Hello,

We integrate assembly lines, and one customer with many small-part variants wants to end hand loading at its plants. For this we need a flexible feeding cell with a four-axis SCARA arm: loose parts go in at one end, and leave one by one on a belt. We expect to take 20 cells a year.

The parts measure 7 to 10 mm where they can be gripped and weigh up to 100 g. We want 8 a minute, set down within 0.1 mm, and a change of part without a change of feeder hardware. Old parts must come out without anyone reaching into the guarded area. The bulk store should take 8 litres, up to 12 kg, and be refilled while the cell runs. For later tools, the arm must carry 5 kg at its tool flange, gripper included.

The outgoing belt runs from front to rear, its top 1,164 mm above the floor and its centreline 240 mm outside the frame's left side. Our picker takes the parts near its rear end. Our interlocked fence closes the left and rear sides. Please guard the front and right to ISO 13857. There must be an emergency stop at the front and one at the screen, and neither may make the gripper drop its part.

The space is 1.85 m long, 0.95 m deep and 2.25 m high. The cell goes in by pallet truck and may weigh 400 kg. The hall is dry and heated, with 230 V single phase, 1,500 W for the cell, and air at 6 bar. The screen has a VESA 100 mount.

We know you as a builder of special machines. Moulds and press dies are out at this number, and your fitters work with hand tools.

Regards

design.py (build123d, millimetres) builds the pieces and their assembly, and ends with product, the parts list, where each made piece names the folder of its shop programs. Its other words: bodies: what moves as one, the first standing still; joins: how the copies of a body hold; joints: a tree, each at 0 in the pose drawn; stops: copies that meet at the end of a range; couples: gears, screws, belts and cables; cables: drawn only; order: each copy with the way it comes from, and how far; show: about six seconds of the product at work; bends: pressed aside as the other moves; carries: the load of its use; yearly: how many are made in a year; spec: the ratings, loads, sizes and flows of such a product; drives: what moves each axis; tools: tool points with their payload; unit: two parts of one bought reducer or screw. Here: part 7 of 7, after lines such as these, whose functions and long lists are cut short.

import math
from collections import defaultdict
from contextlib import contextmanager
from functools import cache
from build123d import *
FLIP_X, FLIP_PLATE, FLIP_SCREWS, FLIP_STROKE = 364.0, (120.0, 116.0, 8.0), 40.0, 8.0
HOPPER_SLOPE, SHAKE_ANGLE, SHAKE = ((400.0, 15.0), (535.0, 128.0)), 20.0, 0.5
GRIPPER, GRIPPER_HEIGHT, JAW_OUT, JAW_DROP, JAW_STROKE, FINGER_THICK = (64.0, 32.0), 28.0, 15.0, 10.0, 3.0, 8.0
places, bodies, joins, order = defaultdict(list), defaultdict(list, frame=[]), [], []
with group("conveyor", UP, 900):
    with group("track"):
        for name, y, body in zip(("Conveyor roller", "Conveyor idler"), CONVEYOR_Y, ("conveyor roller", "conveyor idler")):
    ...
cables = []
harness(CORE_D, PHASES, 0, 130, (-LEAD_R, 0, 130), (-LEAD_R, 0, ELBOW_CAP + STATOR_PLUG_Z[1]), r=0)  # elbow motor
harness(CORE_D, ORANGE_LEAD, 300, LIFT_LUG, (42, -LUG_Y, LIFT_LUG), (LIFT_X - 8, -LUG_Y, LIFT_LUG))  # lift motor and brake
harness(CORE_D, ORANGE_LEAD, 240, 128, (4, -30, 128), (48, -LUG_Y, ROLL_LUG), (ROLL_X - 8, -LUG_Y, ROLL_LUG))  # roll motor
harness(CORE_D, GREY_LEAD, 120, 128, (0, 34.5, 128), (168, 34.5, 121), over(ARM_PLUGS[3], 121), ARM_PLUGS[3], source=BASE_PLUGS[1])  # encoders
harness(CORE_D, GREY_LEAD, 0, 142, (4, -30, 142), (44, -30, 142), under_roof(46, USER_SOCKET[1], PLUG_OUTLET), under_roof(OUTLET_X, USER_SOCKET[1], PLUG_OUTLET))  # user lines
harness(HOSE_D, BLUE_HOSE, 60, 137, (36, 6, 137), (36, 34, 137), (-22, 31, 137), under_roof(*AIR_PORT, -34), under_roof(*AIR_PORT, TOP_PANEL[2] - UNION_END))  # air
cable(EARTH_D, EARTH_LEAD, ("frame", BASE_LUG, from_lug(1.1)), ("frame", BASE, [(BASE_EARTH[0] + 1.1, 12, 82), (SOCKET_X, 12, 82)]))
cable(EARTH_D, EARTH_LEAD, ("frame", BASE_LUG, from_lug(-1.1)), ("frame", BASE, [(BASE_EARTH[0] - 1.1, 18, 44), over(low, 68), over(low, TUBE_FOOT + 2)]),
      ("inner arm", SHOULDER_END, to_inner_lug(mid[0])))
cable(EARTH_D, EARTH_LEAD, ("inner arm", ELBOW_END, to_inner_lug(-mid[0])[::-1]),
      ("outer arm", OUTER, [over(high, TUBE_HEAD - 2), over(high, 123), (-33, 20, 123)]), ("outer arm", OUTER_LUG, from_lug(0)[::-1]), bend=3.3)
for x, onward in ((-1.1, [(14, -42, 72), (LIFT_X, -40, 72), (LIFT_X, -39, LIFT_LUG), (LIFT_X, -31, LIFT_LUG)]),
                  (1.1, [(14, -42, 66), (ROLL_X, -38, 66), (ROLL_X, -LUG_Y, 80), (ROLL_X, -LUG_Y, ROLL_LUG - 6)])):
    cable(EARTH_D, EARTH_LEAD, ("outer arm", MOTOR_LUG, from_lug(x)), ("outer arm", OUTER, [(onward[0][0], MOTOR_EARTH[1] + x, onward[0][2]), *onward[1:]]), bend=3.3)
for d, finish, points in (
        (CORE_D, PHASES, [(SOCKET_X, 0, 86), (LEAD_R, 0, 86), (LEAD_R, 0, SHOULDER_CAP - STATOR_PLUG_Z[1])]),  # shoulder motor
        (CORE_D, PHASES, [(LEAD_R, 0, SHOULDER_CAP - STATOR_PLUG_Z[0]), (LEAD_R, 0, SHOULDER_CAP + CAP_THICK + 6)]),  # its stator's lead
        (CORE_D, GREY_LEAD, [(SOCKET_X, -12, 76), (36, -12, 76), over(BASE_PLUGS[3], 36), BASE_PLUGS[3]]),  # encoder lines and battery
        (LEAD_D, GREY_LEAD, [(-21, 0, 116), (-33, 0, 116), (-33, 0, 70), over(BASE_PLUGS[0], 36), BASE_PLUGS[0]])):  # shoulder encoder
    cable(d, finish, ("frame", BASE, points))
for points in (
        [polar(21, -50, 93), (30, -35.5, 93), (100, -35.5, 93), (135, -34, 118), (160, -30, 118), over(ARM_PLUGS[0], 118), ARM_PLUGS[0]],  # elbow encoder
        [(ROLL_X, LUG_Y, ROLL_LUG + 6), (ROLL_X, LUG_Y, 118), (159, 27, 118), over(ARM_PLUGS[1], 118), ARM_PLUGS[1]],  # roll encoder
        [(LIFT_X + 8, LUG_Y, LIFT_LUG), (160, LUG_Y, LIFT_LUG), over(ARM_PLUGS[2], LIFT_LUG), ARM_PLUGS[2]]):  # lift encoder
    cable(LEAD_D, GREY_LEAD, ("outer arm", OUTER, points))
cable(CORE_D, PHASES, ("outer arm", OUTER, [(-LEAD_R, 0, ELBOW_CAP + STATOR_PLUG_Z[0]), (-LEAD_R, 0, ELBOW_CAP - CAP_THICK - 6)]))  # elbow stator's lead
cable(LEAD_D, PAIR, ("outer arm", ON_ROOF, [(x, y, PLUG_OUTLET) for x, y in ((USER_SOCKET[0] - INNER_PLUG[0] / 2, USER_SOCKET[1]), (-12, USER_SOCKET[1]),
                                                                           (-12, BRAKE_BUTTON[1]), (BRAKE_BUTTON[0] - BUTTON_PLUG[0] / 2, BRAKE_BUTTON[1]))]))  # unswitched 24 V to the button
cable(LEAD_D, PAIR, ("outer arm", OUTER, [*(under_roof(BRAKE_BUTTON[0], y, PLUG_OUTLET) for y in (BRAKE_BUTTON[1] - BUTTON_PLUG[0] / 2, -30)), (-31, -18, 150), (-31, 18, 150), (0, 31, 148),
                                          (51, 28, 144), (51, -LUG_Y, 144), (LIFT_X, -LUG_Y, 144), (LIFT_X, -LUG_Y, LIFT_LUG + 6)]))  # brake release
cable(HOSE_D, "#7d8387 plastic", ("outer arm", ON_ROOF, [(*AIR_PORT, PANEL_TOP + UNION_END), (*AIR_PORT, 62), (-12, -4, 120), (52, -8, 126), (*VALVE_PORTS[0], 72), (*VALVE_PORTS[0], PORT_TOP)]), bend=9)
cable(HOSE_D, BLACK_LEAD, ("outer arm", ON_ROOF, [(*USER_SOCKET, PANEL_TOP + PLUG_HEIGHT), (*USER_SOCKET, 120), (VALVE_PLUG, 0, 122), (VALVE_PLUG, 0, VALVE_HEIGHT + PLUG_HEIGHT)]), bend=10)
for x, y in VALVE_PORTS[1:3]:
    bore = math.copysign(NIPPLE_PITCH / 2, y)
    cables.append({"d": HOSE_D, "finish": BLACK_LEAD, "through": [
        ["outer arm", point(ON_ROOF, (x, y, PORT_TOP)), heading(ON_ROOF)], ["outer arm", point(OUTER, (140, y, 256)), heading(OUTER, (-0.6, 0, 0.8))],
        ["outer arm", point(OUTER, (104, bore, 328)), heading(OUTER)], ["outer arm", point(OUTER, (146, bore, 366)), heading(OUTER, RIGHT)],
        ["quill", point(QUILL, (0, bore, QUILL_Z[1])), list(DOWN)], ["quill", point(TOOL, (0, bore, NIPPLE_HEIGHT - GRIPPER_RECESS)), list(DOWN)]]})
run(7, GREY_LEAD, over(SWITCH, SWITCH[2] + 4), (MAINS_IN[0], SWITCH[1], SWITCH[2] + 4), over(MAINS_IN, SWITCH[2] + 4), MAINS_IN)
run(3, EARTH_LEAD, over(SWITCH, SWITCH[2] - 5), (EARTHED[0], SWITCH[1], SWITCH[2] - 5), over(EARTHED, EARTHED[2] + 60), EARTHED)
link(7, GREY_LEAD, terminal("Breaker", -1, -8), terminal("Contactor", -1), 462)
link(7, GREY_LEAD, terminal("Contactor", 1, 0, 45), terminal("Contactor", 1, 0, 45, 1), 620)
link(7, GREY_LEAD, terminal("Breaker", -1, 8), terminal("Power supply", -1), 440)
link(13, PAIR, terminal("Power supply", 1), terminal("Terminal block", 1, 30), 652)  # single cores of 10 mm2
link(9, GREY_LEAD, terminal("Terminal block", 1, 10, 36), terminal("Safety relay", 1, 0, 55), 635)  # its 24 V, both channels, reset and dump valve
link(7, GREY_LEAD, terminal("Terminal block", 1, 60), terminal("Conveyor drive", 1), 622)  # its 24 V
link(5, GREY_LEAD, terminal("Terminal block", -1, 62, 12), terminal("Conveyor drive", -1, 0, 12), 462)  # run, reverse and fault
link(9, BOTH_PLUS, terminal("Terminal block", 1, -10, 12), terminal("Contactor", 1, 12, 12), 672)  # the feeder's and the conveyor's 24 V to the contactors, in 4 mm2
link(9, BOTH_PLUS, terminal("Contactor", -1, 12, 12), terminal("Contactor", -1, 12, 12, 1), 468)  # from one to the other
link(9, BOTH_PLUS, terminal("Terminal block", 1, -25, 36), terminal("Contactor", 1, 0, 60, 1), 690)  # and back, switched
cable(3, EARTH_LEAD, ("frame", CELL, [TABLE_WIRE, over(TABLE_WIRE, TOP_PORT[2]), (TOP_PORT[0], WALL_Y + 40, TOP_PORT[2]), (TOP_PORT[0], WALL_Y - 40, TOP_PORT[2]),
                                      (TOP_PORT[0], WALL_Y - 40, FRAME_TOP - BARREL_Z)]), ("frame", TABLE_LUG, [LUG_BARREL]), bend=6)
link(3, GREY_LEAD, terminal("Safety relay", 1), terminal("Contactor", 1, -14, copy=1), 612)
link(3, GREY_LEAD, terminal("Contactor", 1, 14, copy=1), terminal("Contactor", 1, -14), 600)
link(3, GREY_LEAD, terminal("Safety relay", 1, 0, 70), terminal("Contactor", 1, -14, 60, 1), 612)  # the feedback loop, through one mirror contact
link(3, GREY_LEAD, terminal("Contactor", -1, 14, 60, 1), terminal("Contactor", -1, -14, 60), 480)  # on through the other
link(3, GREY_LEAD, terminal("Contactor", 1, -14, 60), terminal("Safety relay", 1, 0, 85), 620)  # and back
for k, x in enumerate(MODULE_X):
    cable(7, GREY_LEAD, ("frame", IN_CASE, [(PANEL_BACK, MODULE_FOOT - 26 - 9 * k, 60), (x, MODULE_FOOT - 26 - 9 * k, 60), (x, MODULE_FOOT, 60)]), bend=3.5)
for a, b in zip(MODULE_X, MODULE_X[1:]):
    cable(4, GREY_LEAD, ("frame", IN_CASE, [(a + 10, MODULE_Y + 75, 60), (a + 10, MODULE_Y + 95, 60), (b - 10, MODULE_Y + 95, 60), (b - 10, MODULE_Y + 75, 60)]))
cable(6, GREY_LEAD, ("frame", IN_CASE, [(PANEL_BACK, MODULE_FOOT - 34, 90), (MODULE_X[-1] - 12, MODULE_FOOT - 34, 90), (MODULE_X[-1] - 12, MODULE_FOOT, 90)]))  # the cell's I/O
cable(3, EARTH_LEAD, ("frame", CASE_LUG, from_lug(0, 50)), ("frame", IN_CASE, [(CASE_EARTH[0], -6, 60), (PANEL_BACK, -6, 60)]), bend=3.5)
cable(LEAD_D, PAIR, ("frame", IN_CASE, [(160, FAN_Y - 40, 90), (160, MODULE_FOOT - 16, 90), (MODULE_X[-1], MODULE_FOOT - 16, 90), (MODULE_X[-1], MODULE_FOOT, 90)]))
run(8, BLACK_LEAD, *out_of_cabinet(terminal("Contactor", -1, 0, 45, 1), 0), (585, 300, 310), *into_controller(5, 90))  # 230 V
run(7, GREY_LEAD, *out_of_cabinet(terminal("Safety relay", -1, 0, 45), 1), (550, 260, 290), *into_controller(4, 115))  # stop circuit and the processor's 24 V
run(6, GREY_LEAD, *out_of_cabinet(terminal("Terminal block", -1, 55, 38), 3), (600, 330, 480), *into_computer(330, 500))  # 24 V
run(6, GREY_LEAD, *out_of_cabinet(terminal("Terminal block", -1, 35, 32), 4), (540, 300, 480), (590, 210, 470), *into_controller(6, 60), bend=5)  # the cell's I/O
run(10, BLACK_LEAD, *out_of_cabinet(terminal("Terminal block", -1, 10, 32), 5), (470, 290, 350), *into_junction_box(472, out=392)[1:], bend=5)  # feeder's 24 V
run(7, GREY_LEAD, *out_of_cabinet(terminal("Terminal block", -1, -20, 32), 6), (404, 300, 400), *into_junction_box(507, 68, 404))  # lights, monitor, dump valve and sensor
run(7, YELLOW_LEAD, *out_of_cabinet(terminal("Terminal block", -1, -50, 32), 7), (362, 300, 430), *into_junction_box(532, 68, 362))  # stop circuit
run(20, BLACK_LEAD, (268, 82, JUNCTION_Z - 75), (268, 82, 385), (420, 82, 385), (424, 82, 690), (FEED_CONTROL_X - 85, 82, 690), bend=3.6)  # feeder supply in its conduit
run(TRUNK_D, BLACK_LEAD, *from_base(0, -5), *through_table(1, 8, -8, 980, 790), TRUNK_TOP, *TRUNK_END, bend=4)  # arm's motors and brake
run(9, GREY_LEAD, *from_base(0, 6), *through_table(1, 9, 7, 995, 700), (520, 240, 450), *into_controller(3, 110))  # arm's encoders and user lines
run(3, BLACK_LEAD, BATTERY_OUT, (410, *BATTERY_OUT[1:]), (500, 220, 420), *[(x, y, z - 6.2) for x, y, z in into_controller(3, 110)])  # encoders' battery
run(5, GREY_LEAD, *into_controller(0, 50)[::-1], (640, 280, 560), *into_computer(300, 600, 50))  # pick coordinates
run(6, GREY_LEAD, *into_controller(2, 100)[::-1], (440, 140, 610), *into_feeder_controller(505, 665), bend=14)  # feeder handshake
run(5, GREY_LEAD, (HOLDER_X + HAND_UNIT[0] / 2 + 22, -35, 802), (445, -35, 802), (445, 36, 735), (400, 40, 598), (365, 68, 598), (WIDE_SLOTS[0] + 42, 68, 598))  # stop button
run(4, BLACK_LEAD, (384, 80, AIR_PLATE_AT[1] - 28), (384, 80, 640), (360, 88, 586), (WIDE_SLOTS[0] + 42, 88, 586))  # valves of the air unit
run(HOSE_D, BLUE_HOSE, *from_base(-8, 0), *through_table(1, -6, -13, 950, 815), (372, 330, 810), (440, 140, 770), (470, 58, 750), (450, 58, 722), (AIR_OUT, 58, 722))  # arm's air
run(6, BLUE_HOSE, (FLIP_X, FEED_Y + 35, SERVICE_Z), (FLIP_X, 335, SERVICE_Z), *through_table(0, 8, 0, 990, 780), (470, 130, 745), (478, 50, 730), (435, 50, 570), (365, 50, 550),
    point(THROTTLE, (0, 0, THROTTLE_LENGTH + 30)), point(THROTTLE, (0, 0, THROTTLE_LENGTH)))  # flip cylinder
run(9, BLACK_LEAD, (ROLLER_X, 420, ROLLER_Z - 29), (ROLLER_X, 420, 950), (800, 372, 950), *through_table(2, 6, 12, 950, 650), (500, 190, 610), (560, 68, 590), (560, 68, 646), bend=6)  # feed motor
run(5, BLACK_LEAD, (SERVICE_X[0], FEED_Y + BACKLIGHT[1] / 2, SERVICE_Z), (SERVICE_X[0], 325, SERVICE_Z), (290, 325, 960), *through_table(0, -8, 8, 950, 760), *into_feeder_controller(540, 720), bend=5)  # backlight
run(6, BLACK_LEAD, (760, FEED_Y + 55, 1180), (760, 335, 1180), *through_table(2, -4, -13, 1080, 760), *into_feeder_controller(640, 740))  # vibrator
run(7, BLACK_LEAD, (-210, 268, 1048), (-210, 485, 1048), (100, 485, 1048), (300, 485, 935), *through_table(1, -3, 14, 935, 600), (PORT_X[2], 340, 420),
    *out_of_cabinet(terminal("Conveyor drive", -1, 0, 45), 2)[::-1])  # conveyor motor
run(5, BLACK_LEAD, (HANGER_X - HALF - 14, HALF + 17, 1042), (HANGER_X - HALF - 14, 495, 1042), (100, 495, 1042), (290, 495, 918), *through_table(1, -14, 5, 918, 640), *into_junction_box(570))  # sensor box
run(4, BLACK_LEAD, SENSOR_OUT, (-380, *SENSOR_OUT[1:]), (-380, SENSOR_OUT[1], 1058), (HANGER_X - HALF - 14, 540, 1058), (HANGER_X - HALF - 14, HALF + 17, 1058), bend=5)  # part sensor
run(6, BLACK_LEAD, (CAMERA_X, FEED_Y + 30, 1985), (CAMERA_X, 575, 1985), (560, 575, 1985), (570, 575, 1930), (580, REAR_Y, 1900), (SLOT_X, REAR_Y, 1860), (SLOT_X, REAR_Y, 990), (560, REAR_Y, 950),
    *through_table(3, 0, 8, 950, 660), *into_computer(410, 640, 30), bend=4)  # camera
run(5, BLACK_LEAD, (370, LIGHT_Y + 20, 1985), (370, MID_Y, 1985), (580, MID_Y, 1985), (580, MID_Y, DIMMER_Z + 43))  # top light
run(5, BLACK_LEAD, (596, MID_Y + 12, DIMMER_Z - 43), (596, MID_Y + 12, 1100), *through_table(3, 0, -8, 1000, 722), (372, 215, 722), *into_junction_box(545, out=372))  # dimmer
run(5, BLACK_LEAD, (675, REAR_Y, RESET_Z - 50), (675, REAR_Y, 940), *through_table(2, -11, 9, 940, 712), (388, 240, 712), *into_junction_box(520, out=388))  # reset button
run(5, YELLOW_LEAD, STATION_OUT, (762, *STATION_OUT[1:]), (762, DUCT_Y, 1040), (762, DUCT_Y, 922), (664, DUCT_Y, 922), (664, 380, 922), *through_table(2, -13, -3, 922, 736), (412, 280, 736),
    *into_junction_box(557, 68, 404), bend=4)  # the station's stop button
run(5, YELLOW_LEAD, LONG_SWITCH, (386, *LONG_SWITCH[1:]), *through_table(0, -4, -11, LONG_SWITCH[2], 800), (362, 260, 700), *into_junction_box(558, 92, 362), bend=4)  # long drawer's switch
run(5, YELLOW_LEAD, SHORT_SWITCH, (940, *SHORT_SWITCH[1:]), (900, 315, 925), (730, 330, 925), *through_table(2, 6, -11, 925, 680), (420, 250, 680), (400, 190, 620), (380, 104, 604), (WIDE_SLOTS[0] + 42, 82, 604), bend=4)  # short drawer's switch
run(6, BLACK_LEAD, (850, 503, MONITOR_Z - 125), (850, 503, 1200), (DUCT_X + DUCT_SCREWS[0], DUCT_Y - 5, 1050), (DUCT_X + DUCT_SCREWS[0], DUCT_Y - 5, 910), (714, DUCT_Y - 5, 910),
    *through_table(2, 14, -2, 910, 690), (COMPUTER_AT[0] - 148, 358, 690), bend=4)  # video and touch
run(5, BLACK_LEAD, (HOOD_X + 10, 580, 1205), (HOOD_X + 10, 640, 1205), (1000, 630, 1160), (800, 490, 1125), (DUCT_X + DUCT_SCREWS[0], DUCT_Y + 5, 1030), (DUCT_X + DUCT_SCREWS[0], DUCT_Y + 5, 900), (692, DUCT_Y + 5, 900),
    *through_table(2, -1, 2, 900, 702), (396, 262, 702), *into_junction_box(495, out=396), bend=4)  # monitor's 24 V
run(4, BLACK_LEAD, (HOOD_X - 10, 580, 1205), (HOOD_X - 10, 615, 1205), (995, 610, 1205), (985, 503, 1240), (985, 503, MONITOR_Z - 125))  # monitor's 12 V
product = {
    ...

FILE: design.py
    # 230 V AC, 10 A: isolator, breaker, two contactors in series, controller.
    #   Earth has a lug on a screw of its own at the cabinet, the controller's case, the table, the base and both arms; the lids' screws bond the lids,
    #   and the earthed shell of the base's socket bonds its panel through the clinch nuts. A second lug on the outer arm earths the lift and roll
    #   motors by the earth pins of their plugs; the frameless stators sit in housings whose seats are bare.
    #   Four amplifiers (2.8 A, 8.5 A peak) feed the shoulder (400 W), elbow (200 W), lift (100 W) and roll (50 W) motors by the black
    #   trunk, the base's socket, the arm's harness and a plug at each motor. The lift's amplifier opens the 24 V 0.3 A brake in work.
    # 5 V, 0.5 A from the motion processor, by the grey trunk: the four encoders, through the two junction boards.
    # 3.4 V, 0.22 mA from the battery box under the table, by the grey trunk and straight through both boards: the encoders' turn counters, for 2.5 years
    #   without mains. Nothing else feeds this line, so each encoder warns at 3.1 V; the cells are changed with the controller on.
    # 24 V DC, 40 A from the power supply (16 A steady, 27 A with all peaks at once), in single cores of 10 mm2 (44 A) to the terminal block's fuses:
    #   4 A, 2 x 0.75 mm2 (6 mm): computer, 2.7 A (camera by Ethernet).
    #   3 A, in the 5 x 0.75 mm2 (7 mm) to the junction box, and on in 0.34 mm2 or more: top light, monitor's converter and part sensor, 1.8 A.
    #   3 A, 0.5 mm2: safety relay, contactor coils and, in the stop circuit's 7 x 0.5 mm2 (7 mm), motion processor, 1.7 A. The processor feeds the fan
    #     and, by the user lines, the gripper's valve and the arm's button, which so opens the brake with the drives dead.
    #   1 A, by a contact of the safety relay, in the 5 x 0.75 mm2 and on in 0.34 mm2: dump valve, 0.2 A.
    #   10 A, by the contactors' third poles in 4 mm2, then 2 x 1.5 mm2 (7 mm): conveyor drive and its motor, 3.5 A, 7 A peak.
    #   20 A, by their fourth poles in 4 mm2, then 2 x 4 mm2 (10 mm, 28 A) to the junction box and through the conduit: feeder controller, 6.2 A, 14 A peak.
    #     It limits each output: feed motor (3 x 1.5 mm2 with its encoder's cores, 9 mm), vibrator (0.75 mm2), backlight and flip valve (0.34 mm2).
    # The cell's I/O, 8 x 0.25 mm2 (6 mm) from the controller's M12 plug to the terminal block: the processor's outputs run and reverse the conveyor drive,
    #   and its inputs read the drive's fault and the part sensor, which comes by the sensor box, the junction box and the fifth core of the 5 x 0.75 mm2.
    #   So the belt stands for placing, then indexes, and belt and arm wait while a part lies at the end stop.
    # Both stop buttons and both drawers' switches lie in series, in two channels. With the reset button they go from the junction box, in a yellow
    #   7 x 0.5 mm2 (7 mm) of their own, to the safety relay, which drops both contactors, and so all drives, and the air. A drawer trips it within 15 mm,
    #   long before a hand gets in or the long one comes over the front stop button.
    #   The amplifiers then short their motors, which brakes them; the gripper's valve stays as it is, and its non-return valve keeps the grip.
    #   The contactors' mirror contacts lie in series in the relay's feedback loop, in 0.5 mm2, so that it can't be reset while a pole is welded.
    # Air, 6 bar: the service unit feeds the flip cylinder through its throttle, and by the base's plug, the harness and the union the valve block and the gripper.
    "cables": cables,
    "order": order,
    "show": [
        {"move": {"shake": SHAKE, "feed": -240, "flip": FLIP_STROKE}, "seconds": 0.4},
        {"move": {"shake": -SHAKE, "feed": -120, "flip": 0, "shoulder": -22, "elbow": 8, "roll": 90}, "seconds": 0.6},
        {"move": {"shake": 0, "lift": -88}, "seconds": 0.5},
        {"move": {"grip": JAW_STROKE}, "seconds": 0.2},
        {"move": {"lift": 36}, "seconds": 0.4},
        {"move": {"shoulder": -84, "elbow": 24, "roll": 0}, "seconds": 0.7},
        {"move": {"shoulder": -90, "elbow": -70, "roll": -180}, "seconds": 0.7},
        {"move": {"lift": -18}, "seconds": 0.4},
        {"move": {"grip": 0}, "seconds": 0.2},
        {"move": {"lift": 36, "conveyor": -200}, "seconds": 0.4},
        {"move": {"shoulder": -84, "elbow": 24, "roll": 0, "conveyor": -380}, "seconds": 0.7},
        {"move": {"shoulder": 0, "elbow": 0, "lift": 0, "conveyor": -540}, "seconds": 0.7},
    ],
    "carries": [{"on": ["Hopper-1"], "newtons": 150}, {"on": ["Slider bed-1"], "newtons": 50}],
    "spec": {"grams": 363000, "volts": 230, "watts": 1500, "mates": [["Monitor plate-1", "VESA 100"]]},
}
